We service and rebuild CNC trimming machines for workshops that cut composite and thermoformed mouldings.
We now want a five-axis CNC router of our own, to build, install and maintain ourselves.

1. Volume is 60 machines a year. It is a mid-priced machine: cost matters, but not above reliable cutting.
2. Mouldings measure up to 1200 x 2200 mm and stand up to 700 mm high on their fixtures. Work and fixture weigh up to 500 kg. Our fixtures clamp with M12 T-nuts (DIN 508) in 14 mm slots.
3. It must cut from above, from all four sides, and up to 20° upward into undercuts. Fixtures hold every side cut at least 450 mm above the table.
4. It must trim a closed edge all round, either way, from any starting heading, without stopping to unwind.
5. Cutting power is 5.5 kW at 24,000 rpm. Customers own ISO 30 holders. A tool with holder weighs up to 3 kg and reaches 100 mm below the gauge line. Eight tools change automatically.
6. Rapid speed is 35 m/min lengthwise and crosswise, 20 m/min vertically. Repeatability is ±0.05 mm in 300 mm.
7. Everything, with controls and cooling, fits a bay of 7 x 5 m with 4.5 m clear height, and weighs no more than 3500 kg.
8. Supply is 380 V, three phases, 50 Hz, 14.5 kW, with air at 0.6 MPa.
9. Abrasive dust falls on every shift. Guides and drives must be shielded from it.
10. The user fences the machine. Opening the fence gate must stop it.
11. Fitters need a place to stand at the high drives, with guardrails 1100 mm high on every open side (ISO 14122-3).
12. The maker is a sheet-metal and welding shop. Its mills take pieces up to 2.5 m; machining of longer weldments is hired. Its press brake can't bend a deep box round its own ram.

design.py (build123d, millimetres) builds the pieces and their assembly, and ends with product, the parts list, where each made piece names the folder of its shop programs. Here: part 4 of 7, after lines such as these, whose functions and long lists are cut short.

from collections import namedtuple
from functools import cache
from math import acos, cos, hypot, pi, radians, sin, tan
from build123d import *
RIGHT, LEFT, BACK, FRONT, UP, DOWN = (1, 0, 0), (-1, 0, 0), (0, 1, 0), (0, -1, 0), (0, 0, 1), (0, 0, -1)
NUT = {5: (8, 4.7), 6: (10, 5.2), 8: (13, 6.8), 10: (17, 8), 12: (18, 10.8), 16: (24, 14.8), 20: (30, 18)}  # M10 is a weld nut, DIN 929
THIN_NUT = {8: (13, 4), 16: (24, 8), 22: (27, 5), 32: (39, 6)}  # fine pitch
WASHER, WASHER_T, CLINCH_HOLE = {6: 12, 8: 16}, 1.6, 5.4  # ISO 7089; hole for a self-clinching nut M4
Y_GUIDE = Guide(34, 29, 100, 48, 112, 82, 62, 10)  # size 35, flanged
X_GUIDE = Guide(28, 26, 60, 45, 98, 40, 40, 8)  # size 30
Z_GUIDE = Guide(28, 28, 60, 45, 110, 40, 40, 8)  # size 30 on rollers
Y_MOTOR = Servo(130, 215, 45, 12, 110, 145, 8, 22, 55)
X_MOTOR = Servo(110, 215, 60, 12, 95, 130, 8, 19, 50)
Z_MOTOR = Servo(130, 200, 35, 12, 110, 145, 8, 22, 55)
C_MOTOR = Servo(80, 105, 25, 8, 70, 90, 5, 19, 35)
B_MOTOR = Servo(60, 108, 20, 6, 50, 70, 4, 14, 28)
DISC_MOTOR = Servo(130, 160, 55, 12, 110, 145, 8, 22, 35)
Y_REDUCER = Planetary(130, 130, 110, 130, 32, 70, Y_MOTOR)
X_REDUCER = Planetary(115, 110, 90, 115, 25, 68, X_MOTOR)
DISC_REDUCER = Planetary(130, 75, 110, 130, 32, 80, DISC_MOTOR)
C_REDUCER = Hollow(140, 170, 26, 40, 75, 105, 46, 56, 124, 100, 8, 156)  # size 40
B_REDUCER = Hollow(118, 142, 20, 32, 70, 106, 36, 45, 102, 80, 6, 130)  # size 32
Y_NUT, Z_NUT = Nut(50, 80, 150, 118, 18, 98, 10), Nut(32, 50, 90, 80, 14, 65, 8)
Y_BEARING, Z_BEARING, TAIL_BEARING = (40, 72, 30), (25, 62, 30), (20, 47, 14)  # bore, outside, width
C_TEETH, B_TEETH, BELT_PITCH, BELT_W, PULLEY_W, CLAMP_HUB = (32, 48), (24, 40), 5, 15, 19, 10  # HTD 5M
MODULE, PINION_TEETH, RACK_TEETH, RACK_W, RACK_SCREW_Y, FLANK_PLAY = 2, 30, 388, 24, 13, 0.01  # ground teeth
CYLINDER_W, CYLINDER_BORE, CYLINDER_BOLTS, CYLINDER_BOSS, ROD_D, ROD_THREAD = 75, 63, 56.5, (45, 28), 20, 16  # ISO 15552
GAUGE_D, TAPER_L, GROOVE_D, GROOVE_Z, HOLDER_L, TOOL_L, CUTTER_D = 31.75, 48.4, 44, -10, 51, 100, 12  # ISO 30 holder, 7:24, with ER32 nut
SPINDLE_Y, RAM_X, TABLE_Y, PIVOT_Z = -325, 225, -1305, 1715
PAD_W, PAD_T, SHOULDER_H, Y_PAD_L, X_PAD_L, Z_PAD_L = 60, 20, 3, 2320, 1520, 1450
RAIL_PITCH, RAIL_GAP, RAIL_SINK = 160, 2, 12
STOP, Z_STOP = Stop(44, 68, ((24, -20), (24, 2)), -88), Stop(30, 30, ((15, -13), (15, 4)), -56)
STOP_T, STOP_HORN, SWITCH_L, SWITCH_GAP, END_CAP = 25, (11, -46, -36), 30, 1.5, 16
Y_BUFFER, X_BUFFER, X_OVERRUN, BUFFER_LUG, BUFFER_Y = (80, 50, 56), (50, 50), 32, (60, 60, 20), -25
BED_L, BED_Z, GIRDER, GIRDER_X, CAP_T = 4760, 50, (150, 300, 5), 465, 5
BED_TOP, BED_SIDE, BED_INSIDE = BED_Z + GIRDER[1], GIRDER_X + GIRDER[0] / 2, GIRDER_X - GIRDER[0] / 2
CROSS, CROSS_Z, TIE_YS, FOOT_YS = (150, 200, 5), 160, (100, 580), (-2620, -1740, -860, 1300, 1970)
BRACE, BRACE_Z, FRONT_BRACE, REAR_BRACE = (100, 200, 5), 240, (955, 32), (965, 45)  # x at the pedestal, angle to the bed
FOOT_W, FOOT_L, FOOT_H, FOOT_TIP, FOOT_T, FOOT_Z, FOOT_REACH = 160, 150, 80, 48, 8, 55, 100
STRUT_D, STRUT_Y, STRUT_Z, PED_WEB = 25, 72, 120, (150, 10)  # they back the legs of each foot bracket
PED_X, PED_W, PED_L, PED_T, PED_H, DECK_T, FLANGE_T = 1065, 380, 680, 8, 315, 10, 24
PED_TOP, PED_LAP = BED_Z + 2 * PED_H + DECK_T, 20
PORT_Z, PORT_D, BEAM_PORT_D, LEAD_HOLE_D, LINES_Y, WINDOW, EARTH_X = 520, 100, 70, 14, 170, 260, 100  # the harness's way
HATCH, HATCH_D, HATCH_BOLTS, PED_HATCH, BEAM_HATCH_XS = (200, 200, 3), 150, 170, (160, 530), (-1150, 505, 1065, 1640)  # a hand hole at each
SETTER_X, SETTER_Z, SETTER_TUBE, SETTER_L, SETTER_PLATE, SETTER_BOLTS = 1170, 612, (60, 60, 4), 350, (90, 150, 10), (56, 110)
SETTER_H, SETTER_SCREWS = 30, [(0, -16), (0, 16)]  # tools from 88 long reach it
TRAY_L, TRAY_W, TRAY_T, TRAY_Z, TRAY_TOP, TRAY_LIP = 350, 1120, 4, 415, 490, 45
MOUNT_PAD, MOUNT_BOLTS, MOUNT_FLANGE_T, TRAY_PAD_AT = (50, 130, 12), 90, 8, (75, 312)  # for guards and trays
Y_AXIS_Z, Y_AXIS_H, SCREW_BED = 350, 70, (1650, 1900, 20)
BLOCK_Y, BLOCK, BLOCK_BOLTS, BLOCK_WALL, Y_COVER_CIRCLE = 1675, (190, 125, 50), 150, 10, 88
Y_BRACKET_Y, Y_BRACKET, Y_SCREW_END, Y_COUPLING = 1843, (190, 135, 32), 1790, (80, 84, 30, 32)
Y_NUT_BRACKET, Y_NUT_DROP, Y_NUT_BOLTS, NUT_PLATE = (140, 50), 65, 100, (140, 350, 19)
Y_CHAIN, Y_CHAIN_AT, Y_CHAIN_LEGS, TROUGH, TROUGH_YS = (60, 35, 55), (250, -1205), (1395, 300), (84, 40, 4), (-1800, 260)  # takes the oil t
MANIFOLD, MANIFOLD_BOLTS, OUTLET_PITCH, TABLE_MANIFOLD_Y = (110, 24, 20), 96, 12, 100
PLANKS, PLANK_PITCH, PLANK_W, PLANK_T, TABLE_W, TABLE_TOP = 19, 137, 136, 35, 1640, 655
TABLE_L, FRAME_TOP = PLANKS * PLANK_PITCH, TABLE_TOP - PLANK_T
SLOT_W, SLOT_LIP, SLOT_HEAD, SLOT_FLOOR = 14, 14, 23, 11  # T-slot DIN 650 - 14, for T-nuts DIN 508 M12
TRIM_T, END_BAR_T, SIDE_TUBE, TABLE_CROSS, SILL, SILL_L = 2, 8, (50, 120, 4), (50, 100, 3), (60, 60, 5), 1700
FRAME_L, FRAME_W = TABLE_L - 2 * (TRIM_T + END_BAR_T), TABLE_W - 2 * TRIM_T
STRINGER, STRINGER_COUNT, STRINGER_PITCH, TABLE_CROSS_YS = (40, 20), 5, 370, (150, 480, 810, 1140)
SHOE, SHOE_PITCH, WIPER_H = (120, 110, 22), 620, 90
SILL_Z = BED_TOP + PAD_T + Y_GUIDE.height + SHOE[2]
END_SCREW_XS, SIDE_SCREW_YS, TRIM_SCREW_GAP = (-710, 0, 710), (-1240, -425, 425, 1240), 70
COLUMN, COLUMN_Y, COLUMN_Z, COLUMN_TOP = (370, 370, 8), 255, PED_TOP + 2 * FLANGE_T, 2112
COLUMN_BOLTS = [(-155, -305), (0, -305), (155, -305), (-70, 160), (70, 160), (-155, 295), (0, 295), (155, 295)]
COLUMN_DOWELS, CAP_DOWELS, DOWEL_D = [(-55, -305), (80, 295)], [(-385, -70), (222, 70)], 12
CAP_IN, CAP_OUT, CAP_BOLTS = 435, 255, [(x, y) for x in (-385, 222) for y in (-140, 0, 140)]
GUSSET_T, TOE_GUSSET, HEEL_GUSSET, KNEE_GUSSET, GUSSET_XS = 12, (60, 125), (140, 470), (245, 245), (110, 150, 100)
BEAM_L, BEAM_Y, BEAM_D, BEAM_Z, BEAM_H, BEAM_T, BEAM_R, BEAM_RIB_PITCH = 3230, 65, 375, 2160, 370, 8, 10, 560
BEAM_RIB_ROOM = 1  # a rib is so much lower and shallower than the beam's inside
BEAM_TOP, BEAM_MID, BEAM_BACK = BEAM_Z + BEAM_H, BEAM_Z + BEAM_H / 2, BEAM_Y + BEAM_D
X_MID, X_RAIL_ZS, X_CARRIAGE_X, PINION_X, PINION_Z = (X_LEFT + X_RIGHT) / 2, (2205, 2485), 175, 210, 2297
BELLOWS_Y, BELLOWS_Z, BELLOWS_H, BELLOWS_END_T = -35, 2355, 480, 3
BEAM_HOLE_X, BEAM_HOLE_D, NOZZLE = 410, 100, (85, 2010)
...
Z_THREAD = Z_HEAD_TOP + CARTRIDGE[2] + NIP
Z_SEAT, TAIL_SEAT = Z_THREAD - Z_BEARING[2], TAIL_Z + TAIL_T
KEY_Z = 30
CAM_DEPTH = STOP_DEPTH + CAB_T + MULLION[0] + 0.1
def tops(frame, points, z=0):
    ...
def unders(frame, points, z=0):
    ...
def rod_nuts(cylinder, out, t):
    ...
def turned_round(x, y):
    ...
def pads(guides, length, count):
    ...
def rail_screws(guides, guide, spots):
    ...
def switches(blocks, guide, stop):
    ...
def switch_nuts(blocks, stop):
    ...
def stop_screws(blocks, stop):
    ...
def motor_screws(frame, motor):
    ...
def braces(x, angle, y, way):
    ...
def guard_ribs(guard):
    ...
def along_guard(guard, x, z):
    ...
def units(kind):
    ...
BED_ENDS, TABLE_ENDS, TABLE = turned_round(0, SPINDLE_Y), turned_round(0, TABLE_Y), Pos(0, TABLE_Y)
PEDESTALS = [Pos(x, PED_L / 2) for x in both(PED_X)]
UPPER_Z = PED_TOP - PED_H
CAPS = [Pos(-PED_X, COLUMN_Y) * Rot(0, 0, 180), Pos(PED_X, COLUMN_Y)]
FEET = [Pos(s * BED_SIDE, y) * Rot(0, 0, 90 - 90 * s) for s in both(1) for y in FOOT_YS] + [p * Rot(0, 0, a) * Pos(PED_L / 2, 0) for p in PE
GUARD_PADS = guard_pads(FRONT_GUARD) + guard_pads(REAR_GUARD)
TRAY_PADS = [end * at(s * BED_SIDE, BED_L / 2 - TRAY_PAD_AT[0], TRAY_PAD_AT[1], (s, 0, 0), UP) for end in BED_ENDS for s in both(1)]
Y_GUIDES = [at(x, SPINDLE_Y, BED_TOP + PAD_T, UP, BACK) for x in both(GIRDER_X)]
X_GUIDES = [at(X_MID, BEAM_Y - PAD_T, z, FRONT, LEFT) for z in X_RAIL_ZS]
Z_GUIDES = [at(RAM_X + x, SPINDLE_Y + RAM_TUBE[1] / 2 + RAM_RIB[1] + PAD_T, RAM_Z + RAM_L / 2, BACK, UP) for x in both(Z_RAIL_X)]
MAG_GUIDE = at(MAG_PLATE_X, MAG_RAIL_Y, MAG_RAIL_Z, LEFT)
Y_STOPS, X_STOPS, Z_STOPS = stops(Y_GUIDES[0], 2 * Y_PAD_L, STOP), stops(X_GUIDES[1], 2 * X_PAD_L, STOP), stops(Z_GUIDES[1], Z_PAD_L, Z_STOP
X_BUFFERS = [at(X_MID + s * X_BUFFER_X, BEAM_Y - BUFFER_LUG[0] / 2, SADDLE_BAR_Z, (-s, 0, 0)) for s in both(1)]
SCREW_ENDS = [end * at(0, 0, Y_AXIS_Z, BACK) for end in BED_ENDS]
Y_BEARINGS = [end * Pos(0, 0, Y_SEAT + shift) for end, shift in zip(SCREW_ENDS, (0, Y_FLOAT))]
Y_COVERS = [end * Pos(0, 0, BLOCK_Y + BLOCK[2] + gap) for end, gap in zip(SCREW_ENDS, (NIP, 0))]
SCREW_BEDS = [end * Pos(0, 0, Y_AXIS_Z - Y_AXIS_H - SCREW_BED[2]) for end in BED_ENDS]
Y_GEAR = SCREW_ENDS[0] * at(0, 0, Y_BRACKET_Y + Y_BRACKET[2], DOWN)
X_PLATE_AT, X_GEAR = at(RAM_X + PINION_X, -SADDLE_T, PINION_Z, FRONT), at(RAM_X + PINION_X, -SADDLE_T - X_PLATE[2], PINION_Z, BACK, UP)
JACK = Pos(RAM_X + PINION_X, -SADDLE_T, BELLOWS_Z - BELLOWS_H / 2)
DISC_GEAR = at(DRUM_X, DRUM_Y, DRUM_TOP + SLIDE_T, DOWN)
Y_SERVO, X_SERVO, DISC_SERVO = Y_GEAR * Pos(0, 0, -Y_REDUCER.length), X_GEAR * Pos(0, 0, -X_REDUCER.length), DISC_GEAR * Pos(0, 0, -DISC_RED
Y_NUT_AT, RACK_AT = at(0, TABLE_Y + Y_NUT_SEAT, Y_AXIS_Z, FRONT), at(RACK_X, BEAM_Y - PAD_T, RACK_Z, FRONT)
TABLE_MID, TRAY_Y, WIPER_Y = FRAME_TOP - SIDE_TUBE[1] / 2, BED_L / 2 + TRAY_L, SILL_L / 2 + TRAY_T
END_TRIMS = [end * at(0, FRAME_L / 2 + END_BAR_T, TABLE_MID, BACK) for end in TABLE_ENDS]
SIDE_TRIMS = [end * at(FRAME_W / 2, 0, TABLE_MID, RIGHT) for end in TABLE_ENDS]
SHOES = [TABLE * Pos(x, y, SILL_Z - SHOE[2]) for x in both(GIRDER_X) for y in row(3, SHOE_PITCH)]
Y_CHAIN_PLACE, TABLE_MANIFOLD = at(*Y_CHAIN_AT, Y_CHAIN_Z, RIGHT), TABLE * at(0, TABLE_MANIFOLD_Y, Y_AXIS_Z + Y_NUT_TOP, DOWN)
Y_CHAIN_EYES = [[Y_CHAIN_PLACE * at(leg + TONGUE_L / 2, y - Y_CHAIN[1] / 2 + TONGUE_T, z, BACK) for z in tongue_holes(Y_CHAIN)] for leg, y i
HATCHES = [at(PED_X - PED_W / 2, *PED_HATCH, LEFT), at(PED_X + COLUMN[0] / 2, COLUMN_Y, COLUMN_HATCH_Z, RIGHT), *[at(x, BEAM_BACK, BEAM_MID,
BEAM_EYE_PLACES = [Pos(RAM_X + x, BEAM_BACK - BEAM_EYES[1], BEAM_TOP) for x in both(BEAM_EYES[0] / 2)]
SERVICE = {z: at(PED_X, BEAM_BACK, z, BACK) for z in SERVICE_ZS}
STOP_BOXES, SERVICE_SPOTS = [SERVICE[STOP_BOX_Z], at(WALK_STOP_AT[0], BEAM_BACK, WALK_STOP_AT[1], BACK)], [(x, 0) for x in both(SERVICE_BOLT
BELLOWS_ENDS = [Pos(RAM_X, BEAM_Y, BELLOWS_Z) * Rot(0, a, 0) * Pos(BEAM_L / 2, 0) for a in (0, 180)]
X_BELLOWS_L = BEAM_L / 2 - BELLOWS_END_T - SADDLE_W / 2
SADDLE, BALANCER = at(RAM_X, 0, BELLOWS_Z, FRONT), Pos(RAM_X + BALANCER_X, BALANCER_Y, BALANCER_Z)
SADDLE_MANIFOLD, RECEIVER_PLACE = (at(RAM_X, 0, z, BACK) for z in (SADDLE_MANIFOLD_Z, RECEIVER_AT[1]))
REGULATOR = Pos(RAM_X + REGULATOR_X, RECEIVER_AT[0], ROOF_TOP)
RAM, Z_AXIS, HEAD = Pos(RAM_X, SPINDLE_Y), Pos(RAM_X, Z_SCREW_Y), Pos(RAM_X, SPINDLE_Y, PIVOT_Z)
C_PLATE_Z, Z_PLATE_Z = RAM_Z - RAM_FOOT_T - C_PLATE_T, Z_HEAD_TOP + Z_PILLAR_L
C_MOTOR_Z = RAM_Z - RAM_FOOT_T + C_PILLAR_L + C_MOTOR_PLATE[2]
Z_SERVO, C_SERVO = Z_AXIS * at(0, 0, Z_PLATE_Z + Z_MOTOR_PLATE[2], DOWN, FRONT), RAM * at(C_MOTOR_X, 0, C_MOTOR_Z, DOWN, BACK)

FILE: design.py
C_AXIS, B_AXIS, B_SERVO = HEAD * Pos(0, 0, C_FACE), HEAD * at(B_FACE, 0, 0, RIGHT), HEAD * at(B_MOTOR_X, *B_MOTOR_AT, RIGHT)
B_PLATE, HEAD_COVER, MOUNT_AT = (HEAD * at(x, 0, 0, RIGHT) for x in (B_MOTOR_X, ARM_OUT, SPINDLE_W / 2))
HOME, GAUGE = HEAD * Pos(0, -HEAD_W / 2, HOME_Z), HEAD * Pos(0, 0, SPINDLE_ZS[0])
HOME_FLAG, HOME_FACE = MOUNT_AT * Pos(0, HOME_Z, MOUNT_T), SPINDLE_W / 2 + MOUNT_T + FLAG[2] + HOME_GAP
X_CHAIN_AT, Z_CHAIN_PLACE = at(X_CHAIN_X, LINES_Y, X_CHAIN_Z, FRONT), at(RAM_X + Z_CHAIN_AT[0], *Z_CHAIN_AT[1:], RIGHT, DOWN)
FRONT_EYES, REAR_EYES = ([Z_CHAIN_PLACE * at(leg + TONGUE_L / 2, s * (Z_CHAIN[2] + Z_CHAIN[1] / 2), z, (0, s, 0)) for z in tongue_holes(Z_CHAIN)] for leg, s in zip(Z_CHAIN_LEGS, both(1)))
MAG_FOOT_PLACE, DRUM = at(PED_X + COLUMN[0] / 2, *MAG_FOOT_AT, RIGHT), Pos(DRUM_X, DRUM_Y)
PUSHER = at(PUSHER_X, PUSHER_YS[0], MAG_RAIL_Z, BACK)
ROD_TIP, PUSHER_L = THIN_NUT[ROD_THREAD][1] + 1, PUSHER_YS[1] - PUSHER_YS[0]
PUSHER_OUT, BALANCER_OUT = PUSHER_YS[0] - SLIDE_YS[0] + SLIDE_T + ROD_TIP, BALANCER_Z - ANCHOR_LUG_Z + ROD_TIP
FORKS = [DRUM * Rot(0, 0, 360 * k / POCKETS) * Pos(POCKET_R, 0, DISC_Z + DISC_T) for k in range(POCKETS)]
STORED = [f * Pos(0, 0, 4 - GROOVE_Z) for k, f in enumerate(FORKS) if k != POCKETS // 2]
INLET_T, MAG_WALL = (COVER_W - RAM_TUBE[0]) / 2 + RAM_TUBE[2], MAG_FOOT[2] + COLUMN[2]
ROD_IN = (GUARD_R - GUARD_TUBE[0] / 2 - GUARD_ROD / 2) * cos(radians(45))
ROD_AT = (GUARD_X - GUARD_R + ROD_IN, GUARD_Z + GUARD_R - ROD_IN)
STAYS = list(zip((LADDER_XS[1], LADDER_XS[1], LADDER_XS[0]), STAY_ZS))
CABINET, CAB_FRONT, CAB_MID = Pos(CAB_X + CAB_D / 2, CAB_Y), CAB_X + CAB_D, (CAB_Z + CAB_TOP) / 2
DOORS = [at(CAB_FRONT, CAB_Y + y, CAB_MID, UP, BACK) for y in both((DOOR[0] + DOOR_GAP) / 2)]
HANDLE = DOORS[1] * at(HANDLE_AT[0], 0, HANDLE_AT[1], FRONT)
HINGES = [at(CAB_FRONT, CAB_Y + s * (DOOR[0] + DOOR_GAP), CAB_MID + z, RIGHT, (0, s, 0)) for s in both(1) for z in both(HINGE_GAP / 2)]
DOOR_STUDS = [door_place * at(s * DOOR_STUD_AT[0], CAB_T + STUD_BASE, DOOR_STUD_AT[1], BACK) for door_place, s in zip(DOORS, both(1))]
CAB_STUD, PLINTH_SPOTS = at(CAB_X + CAB_T + STUD_BASE, CAB_Y + CAB_STUD_AT[0], CAB_STUD_AT[1], RIGHT), corners(PLINTH_FEET, CAB_W - PLINTH[0])
BOLTS = [DOORS[0] * at(BOLT_AT[0], CAB_T + BOLT_H, s * BOLT_AT[1], (0, 0, s), (s, 0, 0)) for s in both(1)]
KNOB, GATE = (at(CAB_X + ISOLATOR_AT[0], CAB_Y + CAB_W / 2, z, BACK) for z in (ISOLATOR_AT[1], GATE_Z))
PORTS, BLOWER = [at(CAB_X, y, z, LEFT) for y, z in ((HARNESS_Y, PORT_Z), LOW_PORT)], DRUM * Pos(*BLOW_AT, DRUM_TOP)
GLANDS = at(CAB_X + GLAND_AT[0], CAB_Y - CAB_W / 2, GLAND_AT[1], FRONT)

SETTER, EARTH_AT = Pos(SETTER_X, SPINDLE_Y, SETTER_Z + SETTER_TUBE[1] / 2), at(PED_X - EARTH_X, PED_L, PORT_Z, BACK)
VENTS = [CABINET * at(0, CAB_W / 2, z, BACK) for z in (GLAND_AT[1], FAN_Z)]
CHILLER_PLACE, CONSOLE = Pos(*CHILLER_AT, CHILLER_Z), Pos(*CONSOLE_AT)
DESK, CASTOR_H = CONSOLE * at(0, 0, 0, RIGHT), BASE_TOP - BASE_T - NUT[10][1]
SCREEN, KEYS = DESK * on_desk(CONTROLLER_S), DESK * on_desk(KEYPAD_S)

# The copies of each piece, by the body that carries them
BODIES = {
    "frame": {
        # Bed
        "Girder": [at(x, SPINDLE_Y, BED_TOP - GIRDER[1] / 2, FRONT) for x in both(GIRDER_X)],
        "Girder cap": [end * at(x, BED_L / 2, BED_TOP - GIRDER[1] / 2, BACK) for end in BED_ENDS for x in both(GIRDER_X)],
        "Foot strut": [at(x - GIRDER[0] / 2, y, STRUT_Z, RIGHT) for x in both(GIRDER_X) for y in STRUT_YS],
        "Cross tube": [at(-BED_INSIDE, y, CROSS_Z, RIGHT) for y in FOOT_YS + TIE_YS],
        "Tie tube": [at(s * BED_SIDE, y, CROSS_Z, (s, 0, 0)) for s in both(1) for y in TIE_YS],
        "Front brace": braces(*FRONT_BRACE, 0, -1),
        "Rear brace": braces(*REAR_BRACE, PED_L, 1),
        "Pedestal half": [p * Pos(0, 0, z) * Rot(0, 0, a) * Pos(0, -PED_L / 2) for p, z in ((PEDESTALS[0], BED_Z), (PEDESTALS[1], BED_Z), (PEDESTALS[0], UPPER_Z)) for a in (0, 180)],
        "Pedestal front": [Pos(PED_X, 0, UPPER_Z)],
        "Pedestal back": [Pos(PED_X, PED_L, UPPER_Z) * Rot(0, 0, 180)],
        "Pedestal web": [p * at(x - PED_WEB[1] / 2, 0, BED_Z + PED_WEB[0] / 2, RIGHT) for p in PEDESTALS for x in both(FOOT_W / 2 - FOOT_T / 2)],
        "Pedestal deck": [p * Pos(0, 0, BED_Z + PED_H) for p in PEDESTALS],
        "Pedestal top": [p * Pos(0, 0, PED_TOP) for p in PEDESTALS],
        "Foot bracket": [f * Pos(0, 0, FOOT_Z) for f in FEET],
        "Levelling foot": [f * Pos(FOOT_REACH, 0) for f in FEET],
        "Foot nut": [f * Pos(FOOT_REACH, 0, FOOT_Z - NUT[20][1]) for f in FEET],
        "Foot lock nut": [f * Pos(FOOT_REACH, 0, FOOT_Z + FOOT_T) for f in FEET],
        "Mount pad": GUARD_PADS + TRAY_PADS,
        "Tray bracket": [end * at(x, BED_L / 2, 0, RIGHT) for end in BED_ENDS for x in (-TRAY_W / 2, TRAY_W / 2 - MOUNT_FLANGE_T)],
        "Tray end": [end * at(0, TRAY_Y, 0, RIGHT) for end in BED_ENDS],
        "Tray screw": [p for pad in TRAY_PADS for p in tops(pad, MOUNT_SPOTS, MOUNT_PAD[2] + MOUNT_FLANGE_T)],
        "Setter plate": [at(SETTER_X, 0, SETTER_Z, FRONT)],
        "Setter arm": [at(SETTER_X, -SETTER_PLATE[2], SETTER_Z, FRONT)],
        "Setter cap": [at(SETTER_X, -SETTER_PLATE[2] - SETTER_L, SETTER_Z, FRONT)],
        "Setter screw": tops(at(SETTER_X, 0, SETTER_Z, FRONT), corners(*SETTER_BOLTS), SETTER_PLATE[2]),
        "Tool setter": [SETTER],
        "Sensor screw": tops(SETTER, SETTER_SCREWS, 5),
        # Y guides and drive
        "Y pad": pads(Y_GUIDES, Y_PAD_L, 2),
        "Y rail": Y_GUIDES,
        "Y rail screw": rail_screws(Y_GUIDES, Y_GUIDE, rail_holes(Y_PAD_L, 2)),
        "Stop block": Y_STOPS + X_STOPS,
        "Stop screw": stop_screws(Y_STOPS + X_STOPS, STOP),
        "Buffer": X_BUFFERS,
        "Limit switch": switches(Y_STOPS, Y_GUIDE, STOP) + switches(X_STOPS, X_GUIDE, STOP),
        "Switch nut": switch_nuts(Y_STOPS + X_STOPS, STOP),
        "Screw bed": SCREW_BEDS,
        "Block dowel": [d for bed in SCREW_BEDS for d in tops(bed, SCREW_BED_DOWELS[:2], 2)],
        "Bracket dowel": tops(SCREW_BEDS[0], SCREW_BED_DOWELS[2:], 2),
        "Bearing block": [end * Pos(0, 0, BLOCK_Y) for end in SCREW_ENDS],
        "Block bolt": [end * at(x, 65 - Y_AXIS_H, BLOCK_Y + BLOCK[2] / 2, BACK) for end in SCREW_ENDS for x in both(BLOCK_BOLTS / 2)],
        "Y buffer": [end * at(0, 0, BLOCK_Y, DOWN) for end in SCREW_ENDS],
        "Y outer ring": Y_BEARINGS,
        "Y bearing cover": Y_COVERS[:1],
        "Y float cover": Y_COVERS[1:],
        "Y cover screw": [p for cover in Y_COVERS for p in tops(cover, ring(4, Y_COVER_CIRCLE), 10)],
        "Y motor bracket": [SCREW_ENDS[0] * Pos(0, 0, Y_BRACKET_Y)],
        "Bracket bolt": [SCREW_ENDS[0] * at(x, 65 - Y_AXIS_H, Y_BRACKET_Y + Y_BRACKET[2] / 2, BACK) for x in both(BLOCK_BOLTS / 2)],
        "Y reducer": [Y_GEAR],
        "Y reducer screw": tops(Y_GEAR, ring(4, Y_REDUCER.circle), Y_BRACKET[2]),
        "Y stator": [Y_SERVO],
        "Y motor screw": motor_screws(Y_SERVO, Y_MOTOR),
        "Trough": [Pos(Y_CHAIN_AT[0], 0, TROUGH_Z)],
        "Y chain foot screw": Y_CHAIN_EYES[0],
        # Columns and beam
        "Column foot": [p * Pos(0, 0, PED_TOP + FLANGE_T) for p in PEDESTALS],
        "Left column": [Pos(-PED_X, COLUMN_Y, COLUMN_Z)],
        "Right column": [Pos(PED_X, COLUMN_Y, COLUMN_Z)],
        "Toe gusset": [at(x + s + GUSSET_T / 2, COLUMN_Y - COLUMN[1] / 2, COLUMN_Z, LEFT) for x in both(PED_X) for s in both(GUSSET_XS[0])],
        "Heel gusset": [at(x + s - GUSSET_T / 2, COLUMN_Y + COLUMN[1] / 2, COLUMN_Z, RIGHT) for x in both(PED_X) for s in both(GUSSET_XS[1])],
        "Knee gusset": [cap * at(-COLUMN[0] / 2, y + GUSSET_T / 2, COLUMN_TOP, FRONT, LEFT) for cap in CAPS for y in both(GUSSET_XS[2])],
        "Column cap": [cap * Pos(0, 0, COLUMN_TOP) for cap in CAPS],
        "Column dowel": [d for p in PEDESTALS for d in tops(p, COLUMN_DOWELS, PED_TOP + 4)],
        "Column bolt": [b for p in PEDESTALS for b in tops(p, COLUMN_BOLTS, COLUMN_Z)],
        "Beam seat": [cap * Pos(0, 0, COLUMN_TOP + FLANGE_T) for cap in CAPS],
        "Beam dowel": [d for cap in CAPS for d in tops(cap, CAP_DOWELS, COLUMN_TOP + 4)],
        "Beam bolt": [b for cap in CAPS for b in unders(cap, CAP_BOLTS, COLUMN_TOP)],
        "Beam front": [at(RAM_X, BEAM_Y, BEAM_MID, LEFT, UP)],
        "Beam back": [at(RAM_X, BEAM_BACK, BEAM_MID, RIGHT, UP)],
        "Beam rib": [at(RAM_X + x, BEAM_Y + (BEAM_D - BEAM_RIB_ROOM) / 2, BEAM_MID, RIGHT) for x in row(5, BEAM_RIB_PITCH)],
        "Beam end": [at(RAM_X + s * BEAM_L / 2, BEAM_Y + BEAM_D / 2, BEAM_MID, (s, 0, 0)) for s in both(1)],
        "X pad": pads(X_GUIDES, X_PAD_L, 2),
        "Rack pad": [RACK_AT * Pos(0, 0, -PAD_T)],
        "Buffer lug": [b * Pos(0, 0, -BUFFER_LUG[2]) for b in X_BUFFERS],
        "X rail": X_GUIDES,
        "X rail screw": rail_screws(X_GUIDES, X_GUIDE, rail_holes(X_PAD_L, 2)),
        "Rack": [RACK_AT],
        "Rack screw": tops(RACK_AT, [(x, RACK_SCREW_Y) for x in RACK_SCREW_XS], RACK_W - 7),
        "Bellows end": BELLOWS_ENDS,
        "Bellows end screw": [end * at(-22, -BELLOWS_END_T, z, FRONT) for end in BELLOWS_ENDS for z in both(100)],
        "Beam eye": BEAM_EYE_PLACES,
        "Beam eye nut": [p * at(0, 0, -BEAM_T, DOWN) for p in BEAM_EYE_PLACES],
        "Hatch": HATCHES,
        "Hatch screw": [p for hatch in HATCHES for p in tops(hatch, HATCH_SPOTS, HATCH[2])],
        "Beam inlet grommet": [at(PED_X, LINES_Y, BEAM_Z, DOWN)],
        "Beam outlet grommet": [Pos(BEAM_HOLE_X, LINES_Y, BEAM_TOP)],
        "Beam lead grommet": [at(x, BEAM_Y, X_RAIL_ZS[1], FRONT) for x in SWITCH_HOLE_XS],
        "Column grommet": [at(PED_X, BEAM_BACK, AIR_HOLE_Z, BACK)],
        "Air coupling": [at(PED_X + NOZZLE[0], COLUMN_Y - COLUMN[1] / 2, NOZZLE[1], FRONT)],
        "Valve block": [SERVICE[VALVE_Z]],
        "Dump valve": [SERVICE[DUMP_Z]],
        "Air set": [SERVICE[AIR_SET_Z]],
        "Oil pump": [SERVICE[PUMP_Z]],
        "Stop box": STOP_BOXES,
        "Service screw": [p for place in (*SERVICE.values(), STOP_BOXES[1]) for p in tops(place, SERVICE_SPOTS, 4)],
        # Magazine bracket
        "Magazine foot": [MAG_FOOT_PLACE],
        "Magazine bolt": tops(MAG_FOOT_PLACE, corners(*MAG_FOOT_BOLTS), MAG_FOOT[2]),
        "Magazine grommet": [MAG_FOOT_PLACE * Pos(-20, 0, MAG_FOOT[2])],
        "Magazine arm": [at(MAG_ARM_X, *MAG_ARM_AT, RIGHT)],
        "Arm gusset": [at(MAG_PLATE_X, MAG_ARM_AT[0] - MAG_ARM[0] / 2, MAG_PLATE_ZS[1] - 10 - GUSSET_T, UP, LEFT)],
        "Magazine plate": [at(MAG_PLATE_X, 0, MAG_RAIL_Z, RIGHT)],
        "Magazine rail": [MAG_GUIDE],
        "Magazine rail screw": rail_screws([MAG_GUIDE], X_GUIDE, row(4, RAIL_PITCH)),
        "Pusher": [PUSHER],
        "Pusher screw": tops(at(PUSHER_X, sum(PUSHER_YS) / 2, MAG_RAIL_Z, RIGHT), PUSHER_BOLTS, CYLINDER_W / 2),
        # Guards, platform and ladder
        "Front guard base": along_guard(FRONT_GUARD, GUARD_ROOT - GUARD_BASE[0] / 2, GUARD_Z),
        "Rear guard base": along_guard(REAR_GUARD, GUARD_ROOT - GUARD_BASE[0] / 2, GUARD_Z),
        "Guard rib": guard_ribs(FRONT_GUARD) + guard_ribs(REAR_GUARD),
        "Front guard rail": along_guard(FRONT_GUARD, GUARD_X, GUARD_TOP + GUARD_TUBE[1] / 2),
        "Rear guard rail": along_guard(REAR_GUARD, GUARD_X, GUARD_TOP + GUARD_TUBE[1] / 2),
        "Front guard rod": along_guard(FRONT_GUARD, *ROD_AT),
        "Rear guard rod": along_guard(REAR_GUARD, *ROD_AT),
        "Guard flange": [pad * Pos(0, 0, MOUNT_PAD[2]) for pad in GUARD_PADS],
        "Guard screw": [p for pad in GUARD_PADS for p in tops(pad, MOUNT_SPOTS, MOUNT_PAD[2] + MOUNT_FLANGE_T)],
        "Hanger": [Pos(x, BEAM_BACK + HANGER[1] / 2, POST_Z) for x in BEARER_XS],
        "Bearer": [at(x, WALK_Y, WALK_Z - BEARER[1] / 2, BACK) for x in BEARER_XS],
        "Platform edge": [at(EDGE_XS[0], EDGE_Y, WALK_Z - BEARER[1] / 2, RIGHT)],
        "Walkway": [Pos(sum(WALK_XS) / 2, WALK_Y + WALK_W / 2, WALK_Z)],
        "Toe plate": [at(WALK_XS[1], WALK_Y + WALK_W / 2, WALK_Z + TOE_H / 2, RIGHT)],
        "Corner post": [Pos(x + s * POST_PITCH, RAILING_Y, POST_Z) * Rot(0, 0, 90 - 90 * s) for x in RAILING_XS for s in both(1)],
        "Middle post": [Pos(x, RAILING_Y, POST_Z) for x in RAILING_XS],
        "Top rail": [at(x - POST_PITCH, RAILING_Y, RAILING_TOP - POST[0] / 2, RIGHT, UP) for x in RAILING_XS],
        "Knee rail": [at(x + s + POST[0] / 2, RAILING_Y, MID_RAIL_Z, RIGHT) for x in RAILING_XS for s in (-POST_PITCH, 0)],
        "Low rail": [at(EDGE_XS[0], LOW_RAIL_Y, LOW_RAIL_Z, RIGHT)],
        "End rail": [at(EDGE_XS[1] - POST[0] / 2, BEAM_BACK, LOW_RAIL_Z, BACK)],
        "Long stile": [at(LADDER_XS[0], LADDER_Y, LADDER_Z, UP, BACK)],
        "Short stile": [Pos(LADDER_XS[1], LADDER_Y, LADDER_Z)],
        "Handrail": [at(LADDER_XS[0], HANDRAIL_Y, LADDER_TOP - POST[0] / 2, BACK, UP)],
        "Handrail post": [at(LADDER_XS[0], HANDRAIL_Y, BEAM_TOP, UP, FRONT)],
        "Rung": [at(LADDER_XS[0] + POST[0] / 2, LADDER_Y, z, RIGHT) for z in RUNG_ZS],
        "Ladder stay": [at(x, BEAM_BACK, z, DOWN, LEFT) for x, z in STAYS],
        "Stay screw": [at(x + STAY_HOLE, BEAM_BACK + STAY[1], z, BACK) for x, z in STAYS],
        # Cabinet
        "Plinth": [CABINET * at(0, y, CAB_Z - PLINTH[1] / 2, RIGHT) for y in both((CAB_W - PLINTH[0]) / 2)],
        "Cabinet foot": tops(CABINET, PLINTH_SPOTS),
        "Cabinet foot nut": unders(CABINET, PLINTH_SPOTS, CAB_Z - PLINTH[1]),
        "Cabinet lock nut": tops(CABINET, PLINTH_SPOTS, CAB_Z - PLINTH[1] + PLINTH[2]),
        "Cabinet floor": [CABINET * Pos(0, 0, CAB_Z)],
        "Cabinet shell": [Pos(CAB_X, CAB_Y, CAB_Z + CAB_LID_T)],
        "Mounting plate": [at(CAB_X + PANEL_X, CAB_Y, PANEL_Z, UP, BACK)],
        "Door frame": [at(CAB_FRONT - CAB_FRAME_T, CAB_Y, CAB_MID, RIGHT)],
        "Cabinet roof": [CABINET * Pos(0, 0, CAB_TOP - CAB_LID_T)],
        "Lifting eye": tops(CABINET, corners(*EYES), CAB_TOP),
        "Eye nut": unders(CABINET, corners(*EYES), CAB_TOP - CAB_LID_T),
        "Door stop": [at(CAB_FRONT - STOP_DEPTH - CAB_T, CAB_Y, CAB_MID, RIGHT)],
        "Mullion": [Pos(CAB_FRONT - STOP_DEPTH - CAB_T - MULLION[0] / 2, CAB_Y, CAB_Z + CAB_LID_T)],
        "Door gasket": [at(CAB_FRONT - STOP_DEPTH, CAB_Y, CAB_MID, RIGHT)],
        "Hinge leaf": HINGES,
        "Hinge pin": [Pos(h.position) * Pos(HINGE_R, 0) for h in HINGES],
        "Gland plate": [GLANDS],
        "Gland plate screw": tops(GLANDS, GLAND_SCREWS, GLAND_PLATE[2]),
        "Gland plate nut": unders(GLANDS, GLAND_SCREWS, -CAB_T),
        "Small grommet": tops(GLANDS, [(x, 18) for x, d in GLAND_HOLES if d == 32], GLAND_PLATE[2]),
        "Large grommet": tops(GLANDS, [(x, 18) for x, d in GLAND_HOLES if d == 50], GLAND_PLATE[2]),
        "Mains gland": tops(CABINET, [MAINS_AT], CAB_Z + CAB_LID_T),
        "Gland nut": unders(CABINET, [MAINS_AT], CAB_Z),
        "Port grommet": PORTS[:1],
        "Low port grommet": PORTS[1:],
        "Pedestal grommet": [at(PED_X, PED_L, PORT_Z, BACK)],
        "Cabinet stud": [CAB_STUD],
        "Earth lock washer": [EARTH_AT, CAB_STUD],
        "Earth lug": [p * Pos(0, 0, 1) for p in (EARTH_AT, CAB_STUD)],
        "Earth nut": [CAB_STUD * Pos(0, 0, 2)],
        "Earth screw": [EARTH_AT * Pos(0, 0, 2)],
        "Cabinet fan": VENTS[:1],
        "Outlet filter": VENTS[1:],
        "Fan nut": [p for vent in VENTS for p in unders(vent, FAN_SCREWS, -CAB_T)],
        "Fan screw": [p for vent in VENTS for p in tops(vent, FAN_SCREWS, 5)],
        "Inverter": units("inverter"),
        "Large drive": units("large drive"),
        "Small drive": units("small drive"),
        "Mains filter": units("filter"),
        "Isolator": [KNOB],
        "Isolator plate": [KNOB],
        "Isolator screw": tops(KNOB, ISOLATOR_SCREWS, 4),
        "Gate socket": [GATE],
        "Socket nut": unders(GATE, [(0, 0)], -CAB_T),
        "Breakers": units("breakers"),
        "Branch breakers": units("branches"),
        "Contactor": units("contactor"),
        "Safety relay": units("safety relay"),
        "Power supply": units("supply"),
        "Braking resistor": units("resistor"),
        "IO board": units("I/O board"),
        "Terminal strip": units("terminals"),
        "Wiring duct": units("duct"),
        "Panel screw": tops(at(CAB_X + PANEL_X, CAB_Y, PANEL_Z, RIGHT), PANEL_SCREWS, 3),
        # Chiller
        "Chiller": [CHILLER_PLACE],
        "Condenser": [CHILLER_PLACE * at(CHILLER[0] / 2 - 12, 0, 105 + GRILLE[1] / 2, RIGHT)],
        "Chiller fan": [CHILLER_PLACE * Pos(0, 0, CHILLER[2])],
        "Chiller port": [CHILLER_PLACE * at(CHILLER[0] / 2 - 150, -CHILLER[1] / 2, CHILLER[2] - 125, FRONT)],
        "Chiller castor": tops(Pos(*CHILLER_AT), corners(CHILLER[0] - 110, CHILLER[1] - 90)),
        # Console
        "Console base": [CONSOLE * Pos(0, 0, BASE_TOP)],
        "Base weight": [CONSOLE * Pos(0, 0, BASE_TOP - BASE_T - BASE_WEIGHT[2])],
        "Castor nut": tops(CONSOLE, corners(*CASTORS), CASTOR_H),
        "Console castor": tops(CONSOLE, corners(*CASTORS)),
        "Console grommet": [CONSOLE * Pos(0, BASE_HOLE[1], BASE_TOP)],
        "Stand side": [DESK * Pos(0, 0, z) for z in (-STAND_W / 2, STAND_W / 2 - CONSOLE_T)],
        "Stand front": [CONSOLE * Pos(0, STAND_FRONT - STAND_BOW + bow()[0], BASE_TOP)],
        "Stand back": [DESK],
        "Stand plug": [CONSOLE * at(s * STAND_W / 2, 85, 850, (s, 0, 0)) for s in both(1)],
        "Desk belly": [DESK],
        "Desk side": [DESK * Pos(0, 0, z) for z in (-DESK_W / 2, DESK_W / 2 - CONSOLE_T)],
        "Desk": [DESK],
        "Controller": [SCREEN],
        "Screen": [SCREEN * Pos(-12.5, 7.5, 4)],
        "Keypad": [KEYS],
        "Desk nut": unders(SCREEN, panel_screws(CONTROLLER), -CONSOLE_T) + unders(KEYS, panel_screws(KEYPAD), -CONSOLE_T),
        "Desk screw": tops(SCREEN, panel_screws(CONTROLLER), 6) + tops(KEYS, panel_screws(KEYPAD), 6),
        "Stop button": tops(KEYS, BUTTONS["stop"], 6) + [box * Pos(0, 0, 60) for box in STOP_BOXES],
        "Green button": tops(KEYS, BUTTONS["green"], 6),
        "Blue button": tops(KEYS, BUTTONS["blue"], 6),
        "Selector": tops(KEYS, BUTTONS["black"], 6),
        "X chain foot screw": [Pos(CHAIN_END_X, LINES_Y + y, BEAM_TOP + TONGUE_T) for y in tongue_holes(X_CHAIN)],
    },
    "Y screw": {
        "Y ball screw": SCREW_ENDS[:1],
        "Y inner ring": Y_BEARINGS,
        "Y lock nut": [bearing * Pos(0, 0, Y_BEARING[2]) for bearing in Y_BEARINGS],
        "Y coupling": [SCREW_ENDS[0] * Pos(0, 0, Y_SCREW_END - Y_COUPLING[1] / 2)],
        "Y reducer output": [Y_GEAR],
    },
    "Y rotor": {
        "Y reducer input": [Y_GEAR],
        "Y rotor": [Y_SERVO],
    },
    "table": {
        "Y carriage": [g * Pos(TABLE_Y - SPINDLE_Y + y, 0) for g in Y_GUIDES for y in row(3, SHOE_PITCH)],
        "Shoe": SHOES,
        "Shoe screw": [p for shoe in SHOES for p in tops(shoe, corners(Y_GUIDE.across, Y_GUIDE.along), SHOE[2])],
        "Sill": [TABLE * at(x, -SILL_L / 2, SILL_Z + SILL[1] / 2, BACK) for x in both(GIRDER_X)],
        "Wiper plate": [end * at(0, SILL_L / 2, TRAY_Z + 10 + WIPER_H / 2, BACK) for end in TABLE_ENDS],
        "Table cross tube": [TABLE * at(SIDE_TUBE[0] - FRAME_W / 2, s, SILL_Z + SILL[1] + TABLE_CROSS[1] / 2, RIGHT) for y in TABLE_CROSS_YS for s in both(y)],
        "Side tube": [end * at((FRAME_W - SIDE_TUBE[0]) / 2, 0, TABLE_MID, FRONT) for end in TABLE_ENDS],
        "Stringer": [TABLE * at(x, 0, FRAME_TOP - STRINGER[1] / 2, BACK) for x in row(STRINGER_COUNT, STRINGER_PITCH)],
        "End bar": [end * at(0, FRAME_L / 2, TABLE_MID, BACK) for end in TABLE_ENDS],
        "Nut plate": [TABLE * Pos(0, 0, Y_AXIS_Z + Y_NUT_TOP)],
        "Y nut bracket": [Y_NUT_AT * Pos(0, 0, -Y_NUT_BRACKET[1])],
        "Nut bracket bolt": tops(TABLE, Y_NUT_SPOTS, SILL_Z + SILL[1]),
        "Y ball nut": [Y_NUT_AT],
        "Y nut screw": tops(Y_NUT_AT, ring(6, Y_NUT.circle, 0), Y_NUT.flange_t),
        "Chain arm": [at(Y_CHAIN_AT[0], CHAIN_ARM_Y, CHAIN_ARM_Z, RIGHT)],
        "Y chain": [Y_CHAIN_PLACE],
        "Y chain top screw": Y_CHAIN_EYES[1],
        "Table manifold": [TABLE_MANIFOLD],
        "Table manifold screw": tops(TABLE_MANIFOLD, MANIFOLD_SPOTS, MANIFOLD[2]),
        "Plank": [TABLE * at(0, y, FRAME_TOP, RIGHT) for y in row(PLANKS, PLANK_PITCH)],
        "Plank screw": tops(TABLE, [(x, y) for y in row(PLANKS, PLANK_PITCH) for x in row(STRINGER_COUNT, STRINGER_PITCH)], FRAME_TOP + SLOT_FLOOR),
        "End trim": END_TRIMS,
        "Side trim": SIDE_TRIMS,
        "Trim screw": [t * Pos(x, y, TRIM_T) for trims, xs in ((END_TRIMS, END_SCREW_XS), (SIDE_TRIMS, SIDE_SCREW_YS)) for t in trims for x in xs for y in both(TRIM_SCREW_GAP / 2)],
        "Front bellows": [at(0, SPINDLE_Y - TRAY_Y, TRAY_Z + 5, BACK)],
        "Rear bellows": [at(0, TABLE_Y + WIPER_Y, TRAY_Z + 5, BACK)],
    },

    "saddle": {
        "X carriage": [g * Pos(X_MID - RAM_X + x, 0) for g in X_GUIDES for x in both(X_CARRIAGE_X)],
        "Saddle plate": [SADDLE],
        "X carriage screw": tops(SADDLE, X_CARRIAGE_BOLTS, SADDLE_T - 9),
        "Saddle roof": [Pos(RAM_X, 0, ROOF_Z)],
        "Saddle rib": [at(RAM_X + x, 0, ROOF_TOP, RIGHT) for x in (-UPRIGHT_W / 2, UPRIGHT_W / 2 - SADDLE_RIB_T)],
        "Saddle tie": tops(SADDLE, [(0, z - BELLOWS_Z) for z in SADDLE_TIE_ZS], SADDLE_T),
        "Saddle bar": [Pos(RAM_X, 0, SADDLE_BAR_Z)],
        "Chain shelf": [Pos(RAM_X - UPRIGHT_W / 2, LINES_Y, X_CHAIN_TOP - X_CHAIN[1] / 2 - 10)],
        "Chain box": [Pos(RAM_X + UPRIGHT_W / 2, Z_CHAIN_REAR, ROOF_TOP)],
        "Balancer shelf": [BALANCER * Pos(0, 0, -SHELF_T)],
        "Shelf gusset": [at(RAM_X + BALANCER_X + 15, -SADDLE_T, BALANCER_Z - SHELF_T, RIGHT, FRONT)],
        "Balancer": [BALANCER],
        "Balancer screw": unders(BALANCER, corners(CYLINDER_BOLTS, CYLINDER_BOLTS), -SHELF_T),
        "Receiver": [RECEIVER_PLACE],
        "Receiver screw": tops(RECEIVER_PLACE, corners(*RECEIVER_BOLTS), 6),
        "Regulator": [REGULATOR],
        "Regulator screw": tops(REGULATOR, SERVICE_SPOTS, 4),
        "Saddle manifold": [SADDLE_MANIFOLD],
        "Saddle manifold screw": tops(SADDLE_MANIFOLD, MANIFOLD_SPOTS, MANIFOLD[2]),
        "Z spacer": tops(SADDLE, [(x, sum(Z_CARRIAGE_ZS) / 2 - BELLOWS_Z) for x in both(Z_RAIL_X)], SADDLE_T),
        "Z carriage": [g * Pos(z - RAM_Z - RAM_L / 2, 0) for g in Z_GUIDES for z in Z_CARRIAGE_ZS],
        "Z carriage screw": unders(SADDLE, Z_CARRIAGE_BOLTS),
        "Z nut bracket": [Z_AXIS * Pos(0, 0, Z_NUT_Z)],
        "Z bracket bolt": unders(SADDLE, Z_NUT_SPOTS),
        "Z ball nut": [Z_AXIS * Pos(0, 0, Z_NUT_Z + Z_NUT_BRACKET[1])],
        "Z nut screw": tops(Z_AXIS, ring(6, Z_NUT.circle, 0), Z_NUT_Z + Z_NUT_BRACKET[1] + Z_NUT.flange_t),
        "X motor plate": [X_PLATE_AT],
        "X plate washer": tops(X_PLATE_AT, corners(*X_PLATE_BOLTS), X_PLATE[2]),
        "X plate screw": tops(X_PLATE_AT, corners(*X_PLATE_BOLTS), X_PLATE[2] + WASHER_T),
        "Jack lug": [JACK],
        "Jack screw": [X_PLATE_AT * at(0, -X_PLATE[1] / 2 - JACK_L, X_PLATE[2] / 2, FRONT)],
        "Jack nut": unders(JACK, [(0, -X_PLATE[2] / 2)]),
        "X reducer": [X_GEAR],
        "X reducer screw": unders(X_PLATE_AT, ring(4, X_REDUCER.circle), X_PLATE_SINK),
        "X stator": [X_SERVO],
        "X motor screw": motor_screws(X_SERVO, X_MOTOR),
        "Beam bellows": [at(RAM_X + x, BEAM_Y - 4, BELLOWS_Z, RIGHT, UP) for x in (-SADDLE_W / 2 - X_BELLOWS_L, SADDLE_W / 2)],
        "X chain": [X_CHAIN_AT],
        "X chain top screw": [X_CHAIN_AT * at(X_CHAIN_LEGS[1] + TONGUE_L / 2, X_CHAIN[2] - X_CHAIN[1] / 2 + TONGUE_T, z, BACK) for z in tongue_holes(X_CHAIN)],
        "Z chain": [Z_CHAIN_PLACE],
        "Z chain rear screw": [eye * Pos(0, 0, 3) for eye in REAR_EYES],
        "Z chain rear nut": [eye * at(0, 0, -TONGUE_T, DOWN) for eye in REAR_EYES],
    },
    "pinion": {
        "Pinion": [at(RAM_X + PINION_X, BEAM_Y - PAD_T - 1, PINION_Z, FRONT)],
        "X reducer output": [X_GEAR],
    },
    "X rotor": {
        "X reducer input": [X_GEAR],
        "X rotor": [X_SERVO],
    },
    "ram": {
        "Ram tube": [RAM * Pos(0, 0, RAM_Z)],
        "Ram rib": tops(RAM, [(x, (RAM_TUBE[1] + RAM_RIB[1]) / 2) for x in both(Z_RAIL_X)], RAM_Z),
        "Z pad": pads(Z_GUIDES, Z_PAD_L, 1),
        "Ram foot": [RAM * Pos(0, 0, RAM_Z - RAM_FOOT_T)],
        "Ram head": [RAM * Pos(0, 0, RAM_TOP)],
        "Tail plate": [Z_AXIS * Pos(0, 0, TAIL_Z)],
        "Cover lug": [RAM * at(s * RAM_TUBE[0] / 2, LUG_Y, z, (s, 0, 0)) for s in both(1) for z in LUG_ZS],
        "Anchor pad": [RAM * at(s * RAM_TUBE[0] / 2, ANCHOR_Y, ANCHOR_Z, (s, 0, 0)) for s in both(1)],
        "Z rail": Z_GUIDES,
        "Z rail screw": rail_screws(Z_GUIDES, Z_GUIDE, rail_holes(Z_PAD_L, 1)),
        "Z stop block": Z_STOPS,
        "Z stop screw": stop_screws(Z_STOPS, Z_STOP),
        "Z buffer": [b * at(0, BUFFER_Y, STOP_T / 2, LEFT) for b in Z_STOPS],
        "Z limit switch": switches(Z_STOPS, Z_GUIDE, Z_STOP),
        "Z switch nut": switch_nuts(Z_STOPS, Z_STOP),
        "Tail outer ring": [Z_AXIS * Pos(0, 0, TAIL_SEAT - TAIL_BEARING[2])],
        "Cartridge": [Z_AXIS * Pos(0, 0, Z_HEAD_TOP)],
        "Cartridge screw": tops(Z_AXIS, ring(4, CARTRIDGE[3]), Z_HEAD_TOP + CARTRIDGE[2]),
        "Z outer ring": [Z_AXIS * Pos(0, 0, Z_SEAT)],
        "Z bearing cover": [Z_AXIS * Pos(0, 0, Z_THREAD)],
        "Z cover screw": tops(Z_AXIS, ring(4, Z_COVER_CIRCLE, 0), Z_THREAD + 8),
        "Z pillar": tops(Z_AXIS, corners(*Z_PILLARS), Z_HEAD_TOP),
        "Z motor plate": [Z_AXIS * Pos(0, 0, Z_PLATE_Z)],
        "Z pillar washer": tops(Z_AXIS, corners(*Z_PILLARS), Z_PLATE_Z + Z_MOTOR_PLATE[2]),
        "Z pillar screw": tops(Z_AXIS, corners(*Z_PILLARS), Z_PLATE_Z + Z_MOTOR_PLATE[2] + WASHER_T),
        "Z stator": [Z_SERVO],
        "Z motor screw": motor_screws(Z_SERVO, Z_MOTOR),
        "C plate": [RAM * Pos(0, 0, C_PLATE_Z)],
        "C plate dowel": tops(RAM, C_DOWELS, C_PLATE_Z + 4),
        "C plate screw": unders(RAM, C_PLATE_SPOTS, C_PLATE_Z),
        "C reducer": [C_AXIS],
        "C reducer screw": tops(C_AXIS, ring(8, C_REDUCER.flange_circle, 22.5), C_REDUCER.flange_z1),
        "C pillar": tops(RAM, corners(*C_PILLARS), RAM_Z - RAM_FOOT_T),
        "C motor plate": [RAM * Pos(0, 0, C_MOTOR_Z - C_MOTOR_PLATE[2])],
        "C pillar washer": tops(RAM, corners(*C_PILLARS), C_MOTOR_Z),
        "C pillar screw": tops(RAM, corners(*C_PILLARS), C_MOTOR_Z + WASHER_T),
        "C stator": [C_SERVO],
        "C motor screw": motor_screws(C_SERVO, C_MOTOR),
        "C belt": [C_AXIS * Pos(0, 0, C_REDUCER.length - PULLEY_W + 2)],
        "Ram cover": [RAM * Pos(0, 0, RAM_Z)],
        "Chain bracket": [RAM * Pos(COVER_W / 2, INLET_Y, BRACKET_Z)],
        "Cover screw": [RAM * at(s * COVER_W / 2, LUG_Y, z, (s, 0, 0)) for s in both(1) for z in LUG_ZS],
        "Ram grommet": [RAM * at(COVER_W / 2, INLET_Y, INLET_Z, RIGHT)],
        "Ram lead grommet": [RAM * at(LEAD_HOLE_X, RAM_TUBE[1] / 2, z, BACK) for z in LEAD_HOLE_ZS],
        "Cap hood": [RAM * at(0, 0, COVER_TOP, RIGHT)],
        "Cap side": [RAM * at(x, 0, COVER_TOP, RIGHT) for x in (-COVER_W / 2, COVER_W / 2 - COVER_T)],
        "Cap back": [RAM * at(0, CAP_BACK, CAP_TOP - COVER_T - CAP_BACK_H / 2, FRONT)],
        "Cap screw": [RAM * at(s * COVER_W / 2, y, RAM_TOP + Z_HEAD_T / 2, (s, 0, 0)) for s in both(1) for y in CAP_SCREW_YS],
        "Anchor plate": [RAM * at(s * COVER_W / 2, ANCHOR_Y, ANCHOR_Z, (s, 0, 0)) for s in both(1)],
        "Anchor lug": [side * Pos(COVER_W / 2 + ANCHOR[2], 0, ANCHOR_LUG_Z) for side in turned_round(RAM_X, BALANCER_Y)[::-1]],
        "Anchor screw": [RAM * at(s * (COVER_W / 2 + ANCHOR[2]), y, z, (s, 0, 0)) for s in both(1) for y, z in ANCHOR_SPOTS],
        "Balancer rod": [BALANCER],
        "Balancer nut": rod_nuts(BALANCER, BALANCER_OUT, ANCHOR_LUG[2]),
        "Z chain front screw": [eye * Pos(0, 0, 3) for eye in FRONT_EYES],
        "Z chain front nut": [eye * at(0, 0, -TONGUE_T, DOWN) for eye in FRONT_EYES],
    },
    "Z screw": {
        "Z ball screw": [Z_AXIS * Pos(0, 0, Z_SEAT)],
        "Tail inner ring": [Z_AXIS * Pos(0, 0, TAIL_SEAT - TAIL_BEARING[2])],
        "Z inner ring": [Z_AXIS * Pos(0, 0, Z_SEAT)],
        "Z lock nut": [Z_AXIS * Pos(0, 0, Z_THREAD)],
        "Z coupling": [Z_AXIS * Pos(0, 0, Z_THREAD + 24)],
        "Z rotor": [Z_SERVO],
    },
    "C input": {
        "C wave generator": [C_AXIS],
        "C pulley": [C_AXIS * Pos(0, 0, C_REDUCER.length - PULLEY_W)],
    },
    "C rotor": {
        "C rotor": [C_SERVO],
        "C motor pulley": [C_AXIS * Pos(C_MOTOR_X, 0, C_REDUCER.length - PULLEY_W)],
    },
    "head": {
        "C output": [C_AXIS],
        "C sleeve": [C_AXIS],
        "Head arm": [HEAD],
        "Head screw": unders(HEAD, ring(8, C_REDUCER.circle, 22.5), C_SCREW_Z),
        "Line bush": [C_AXIS * Pos(0, 0, -LINE_BUSH[1])],
        "Hand hole plug": [HEAD * Pos(0, 0, BLOCK_UNDER)],
        "B reducer": [B_AXIS],
        "B reducer screw": unders(B_AXIS, ring(8, B_REDUCER.flange_circle, 22.5), B_REDUCER.flange_z0),
        "B motor plate": [B_PLATE],
        "B plate washer": tops(B_PLATE, B_BOSSES, B_PLATE_T),
        "B plate screw": tops(B_PLATE, B_BOSSES, B_PLATE_T + WASHER_T),
        "B stator": [B_SERVO],
        "B motor screw": motor_screws(B_SERVO, B_MOTOR),
        "B belt": [B_AXIS * Pos(0, 0, B_REDUCER.length - PULLEY_W + 2)],
        "Head cover": [HEAD_COVER],
        "Head cover screw": tops(HEAD_COVER, HEAD_COVER_SCREWS, COVER_SINK),
        "Name plate": tops(HEAD_COVER, [(0, z) for z in NAME_PLATE_ZS], HEAD_COVER_T),
        "Home bracket": [HOME],
        "Home screw": [HOME * at(x, -HOME_T, 0, FRONT) for x in HOME_SCREW_XS],
        "Home switch": [HOME * at(HOME_FACE, -HOME_REACH, 0, LEFT)],
        "Home nut": [HOME * at(HOME_XS[0] + x, -HOME_REACH, 0, way) for x, way in ((0, LEFT), (HOME_T, RIGHT))],
    },
    "B input": {
        "B wave generator": [B_AXIS],
        "B pulley": [B_AXIS * Pos(0, 0, B_REDUCER.length - PULLEY_W)],
    },
    "B rotor": {
        "B rotor": [B_SERVO],
        "B motor pulley": [B_AXIS * Pos(*B_MOTOR_AT, B_REDUCER.length - PULLEY_W)],
    },
    "spindle": {
        "B output": [B_AXIS],
        "B sleeve": [B_AXIS],
        "Spindle mount": [MOUNT_AT],
        "Mount screw": unders(MOUNT_AT, ring(8, B_REDUCER.circle, 22.5), MOUNT_SINK),
        "Spindle dowel": tops(MOUNT_AT, SPINDLE_DOWELS[:1], -10),
        "Spindle diamond pin": tops(MOUNT_AT, SPINDLE_DOWELS[1:], DIAMOND_SINK[1]),
        "Home flag": [HOME_FLAG],
        "Flag screw": tops(HOME_FLAG, [(y, 0) for y in FLAG_SCREW_YS], FLAG[2]),
        "Spindle body": [HEAD],
        "Release cylinder": [HEAD],
        "Spindle nose": [HEAD],
        "Spindle screw": unders(MOUNT_AT, SPINDLE_BOLTS, -12),
    },
    "tool": {
        "Spindle shaft": [HEAD],
        "Tool holder": [GAUGE],
        "Cutter": [GAUGE],
    },
    "slide": {
        "Magazine carriage": [MAG_GUIDE * Pos(MAG_RAIL_Y - y, 0) for y in MAG_CARRIAGE_YS],
        "Slide plate": [at(SLIDE_X, 0, 0, RIGHT)],
        "Slide screw": unders(at(SLIDE_X, 0, 0, RIGHT), MAG_CARRIAGE_BOLTS),
        "Slide link": [at(PUSHER_X, SLIDE_YS[0], MAG_RAIL_Z, FRONT)],
        "Pusher rod": [PUSHER],
        "Pusher nut": rod_nuts(PUSHER, PUSHER_OUT, SLIDE_T),
        "Slide shelf": [DRUM * Pos(0, 0, DRUM_TOP)],
        "Slide gusset": [at(SLIDE_X, DRUM_Y + y - GUSSET_T / 2, DRUM_TOP + SLIDE_T, BACK) for y in both(95)],
        "Disc reducer": [DISC_GEAR],
        "Disc reducer screw": tops(DISC_GEAR, ring(4, DISC_REDUCER.circle), SLIDE_T),
        "Disc stator": [DISC_SERVO],
        "Disc motor screw": motor_screws(DISC_SERVO, DISC_MOTOR),
        "Drum lid": [DRUM * Pos(0, 0, DRUM_TOP - DRUM_LID_T)],
        "Drum": [DRUM * Pos(0, 0, DRUM_TOP - DRUM_LID_T - DRUM_H)],
        "Drum screw": unders(DRUM, corners(*DRUM_SCREWS), DRUM_TOP - DRUM_LID_T),
        "Blow pipe": [BLOWER],
        "Blow pipe nut": unders(BLOWER, [(0, 0)], -DRUM_LID_T),
    },
    "disc": {
        "Disc reducer output": [DISC_GEAR],
        "Key": [DISC_GEAR * Pos(DISC_REDUCER.shaft / 2 - 1, 0, KEY_Z)],
        "Hub": [DRUM * Pos(0, 0, DISC_Z + DISC_T)],
        "Hub screw": [DRUM * at(0, HUB[0] / 2, DISC_Z + DISC_T + HUB_SCREW_Z, BACK)],
        "Key screw": [DRUM * at(DISC_REDUCER.shaft / 2 + 13, 0, DISC_Z + DISC_T + HUB_SCREW_Z, RIGHT)],
        "End washer": [DRUM * at(0, 0, DISC_Z + DISC_T - HUB_SPIGOT[1], DOWN)],
        "End screw": [DRUM * at(0, 0, DISC_Z + DISC_T - HUB_SPIGOT[1] - END_WASHER[1], DOWN)],
        "Disc": [DRUM * Pos(0, 0, DISC_Z)],
        "Disc screw": unders(DRUM, ring(4, HUB_CIRCLE), DISC_Z),
        "Fork": FORKS,
        "Fork screw": [p for f in FORKS for p in tops(f, FORK_SCREWS, FORK_T)],
        "Stored holder": STORED,
        "Stored cutter": STORED,
    },
    "disc rotor": {
        "Disc reducer input": [DISC_GEAR],
        "Disc rotor": [DISC_SERVO],
    },
    "isolator": {
        "Isolator knob": [KNOB],
    },
    "left door": {
        "Left door": DOORS[:1],
        "Door plug": [DOORS[0] * at(DOOR_PLUG_AT[0], 0, DOOR_PLUG_AT[1], FRONT)],
        "Bolt case": BOLTS,
    },
    "right door": {
        "Right door": DOORS[1:],
        "Door handle": [HANDLE],
        "Handle nut": unders(HANDLE, [(0, 0)], -CAB_T),
    },
    "latch": {
        "Door cam": [HANDLE * Pos(-37.5, 0, -CAM_DEPTH - 6)],
    },
    "each bolt": {
        "Spring bolt": BOLTS,
    },
    "each door": {
        "Door leaf": HINGES,
        "Door stud": DOOR_STUDS,
        "Door lock washer": DOOR_STUDS,
        "Door earth lug": [p * Pos(0, 0, 1) for p in DOOR_STUDS],
        "Door earth nut": [p * Pos(0, 0, 2) for p in DOOR_STUDS],
    },
}
PLACES = {name: places for body in BODIES.values() for name, places in body.items()}
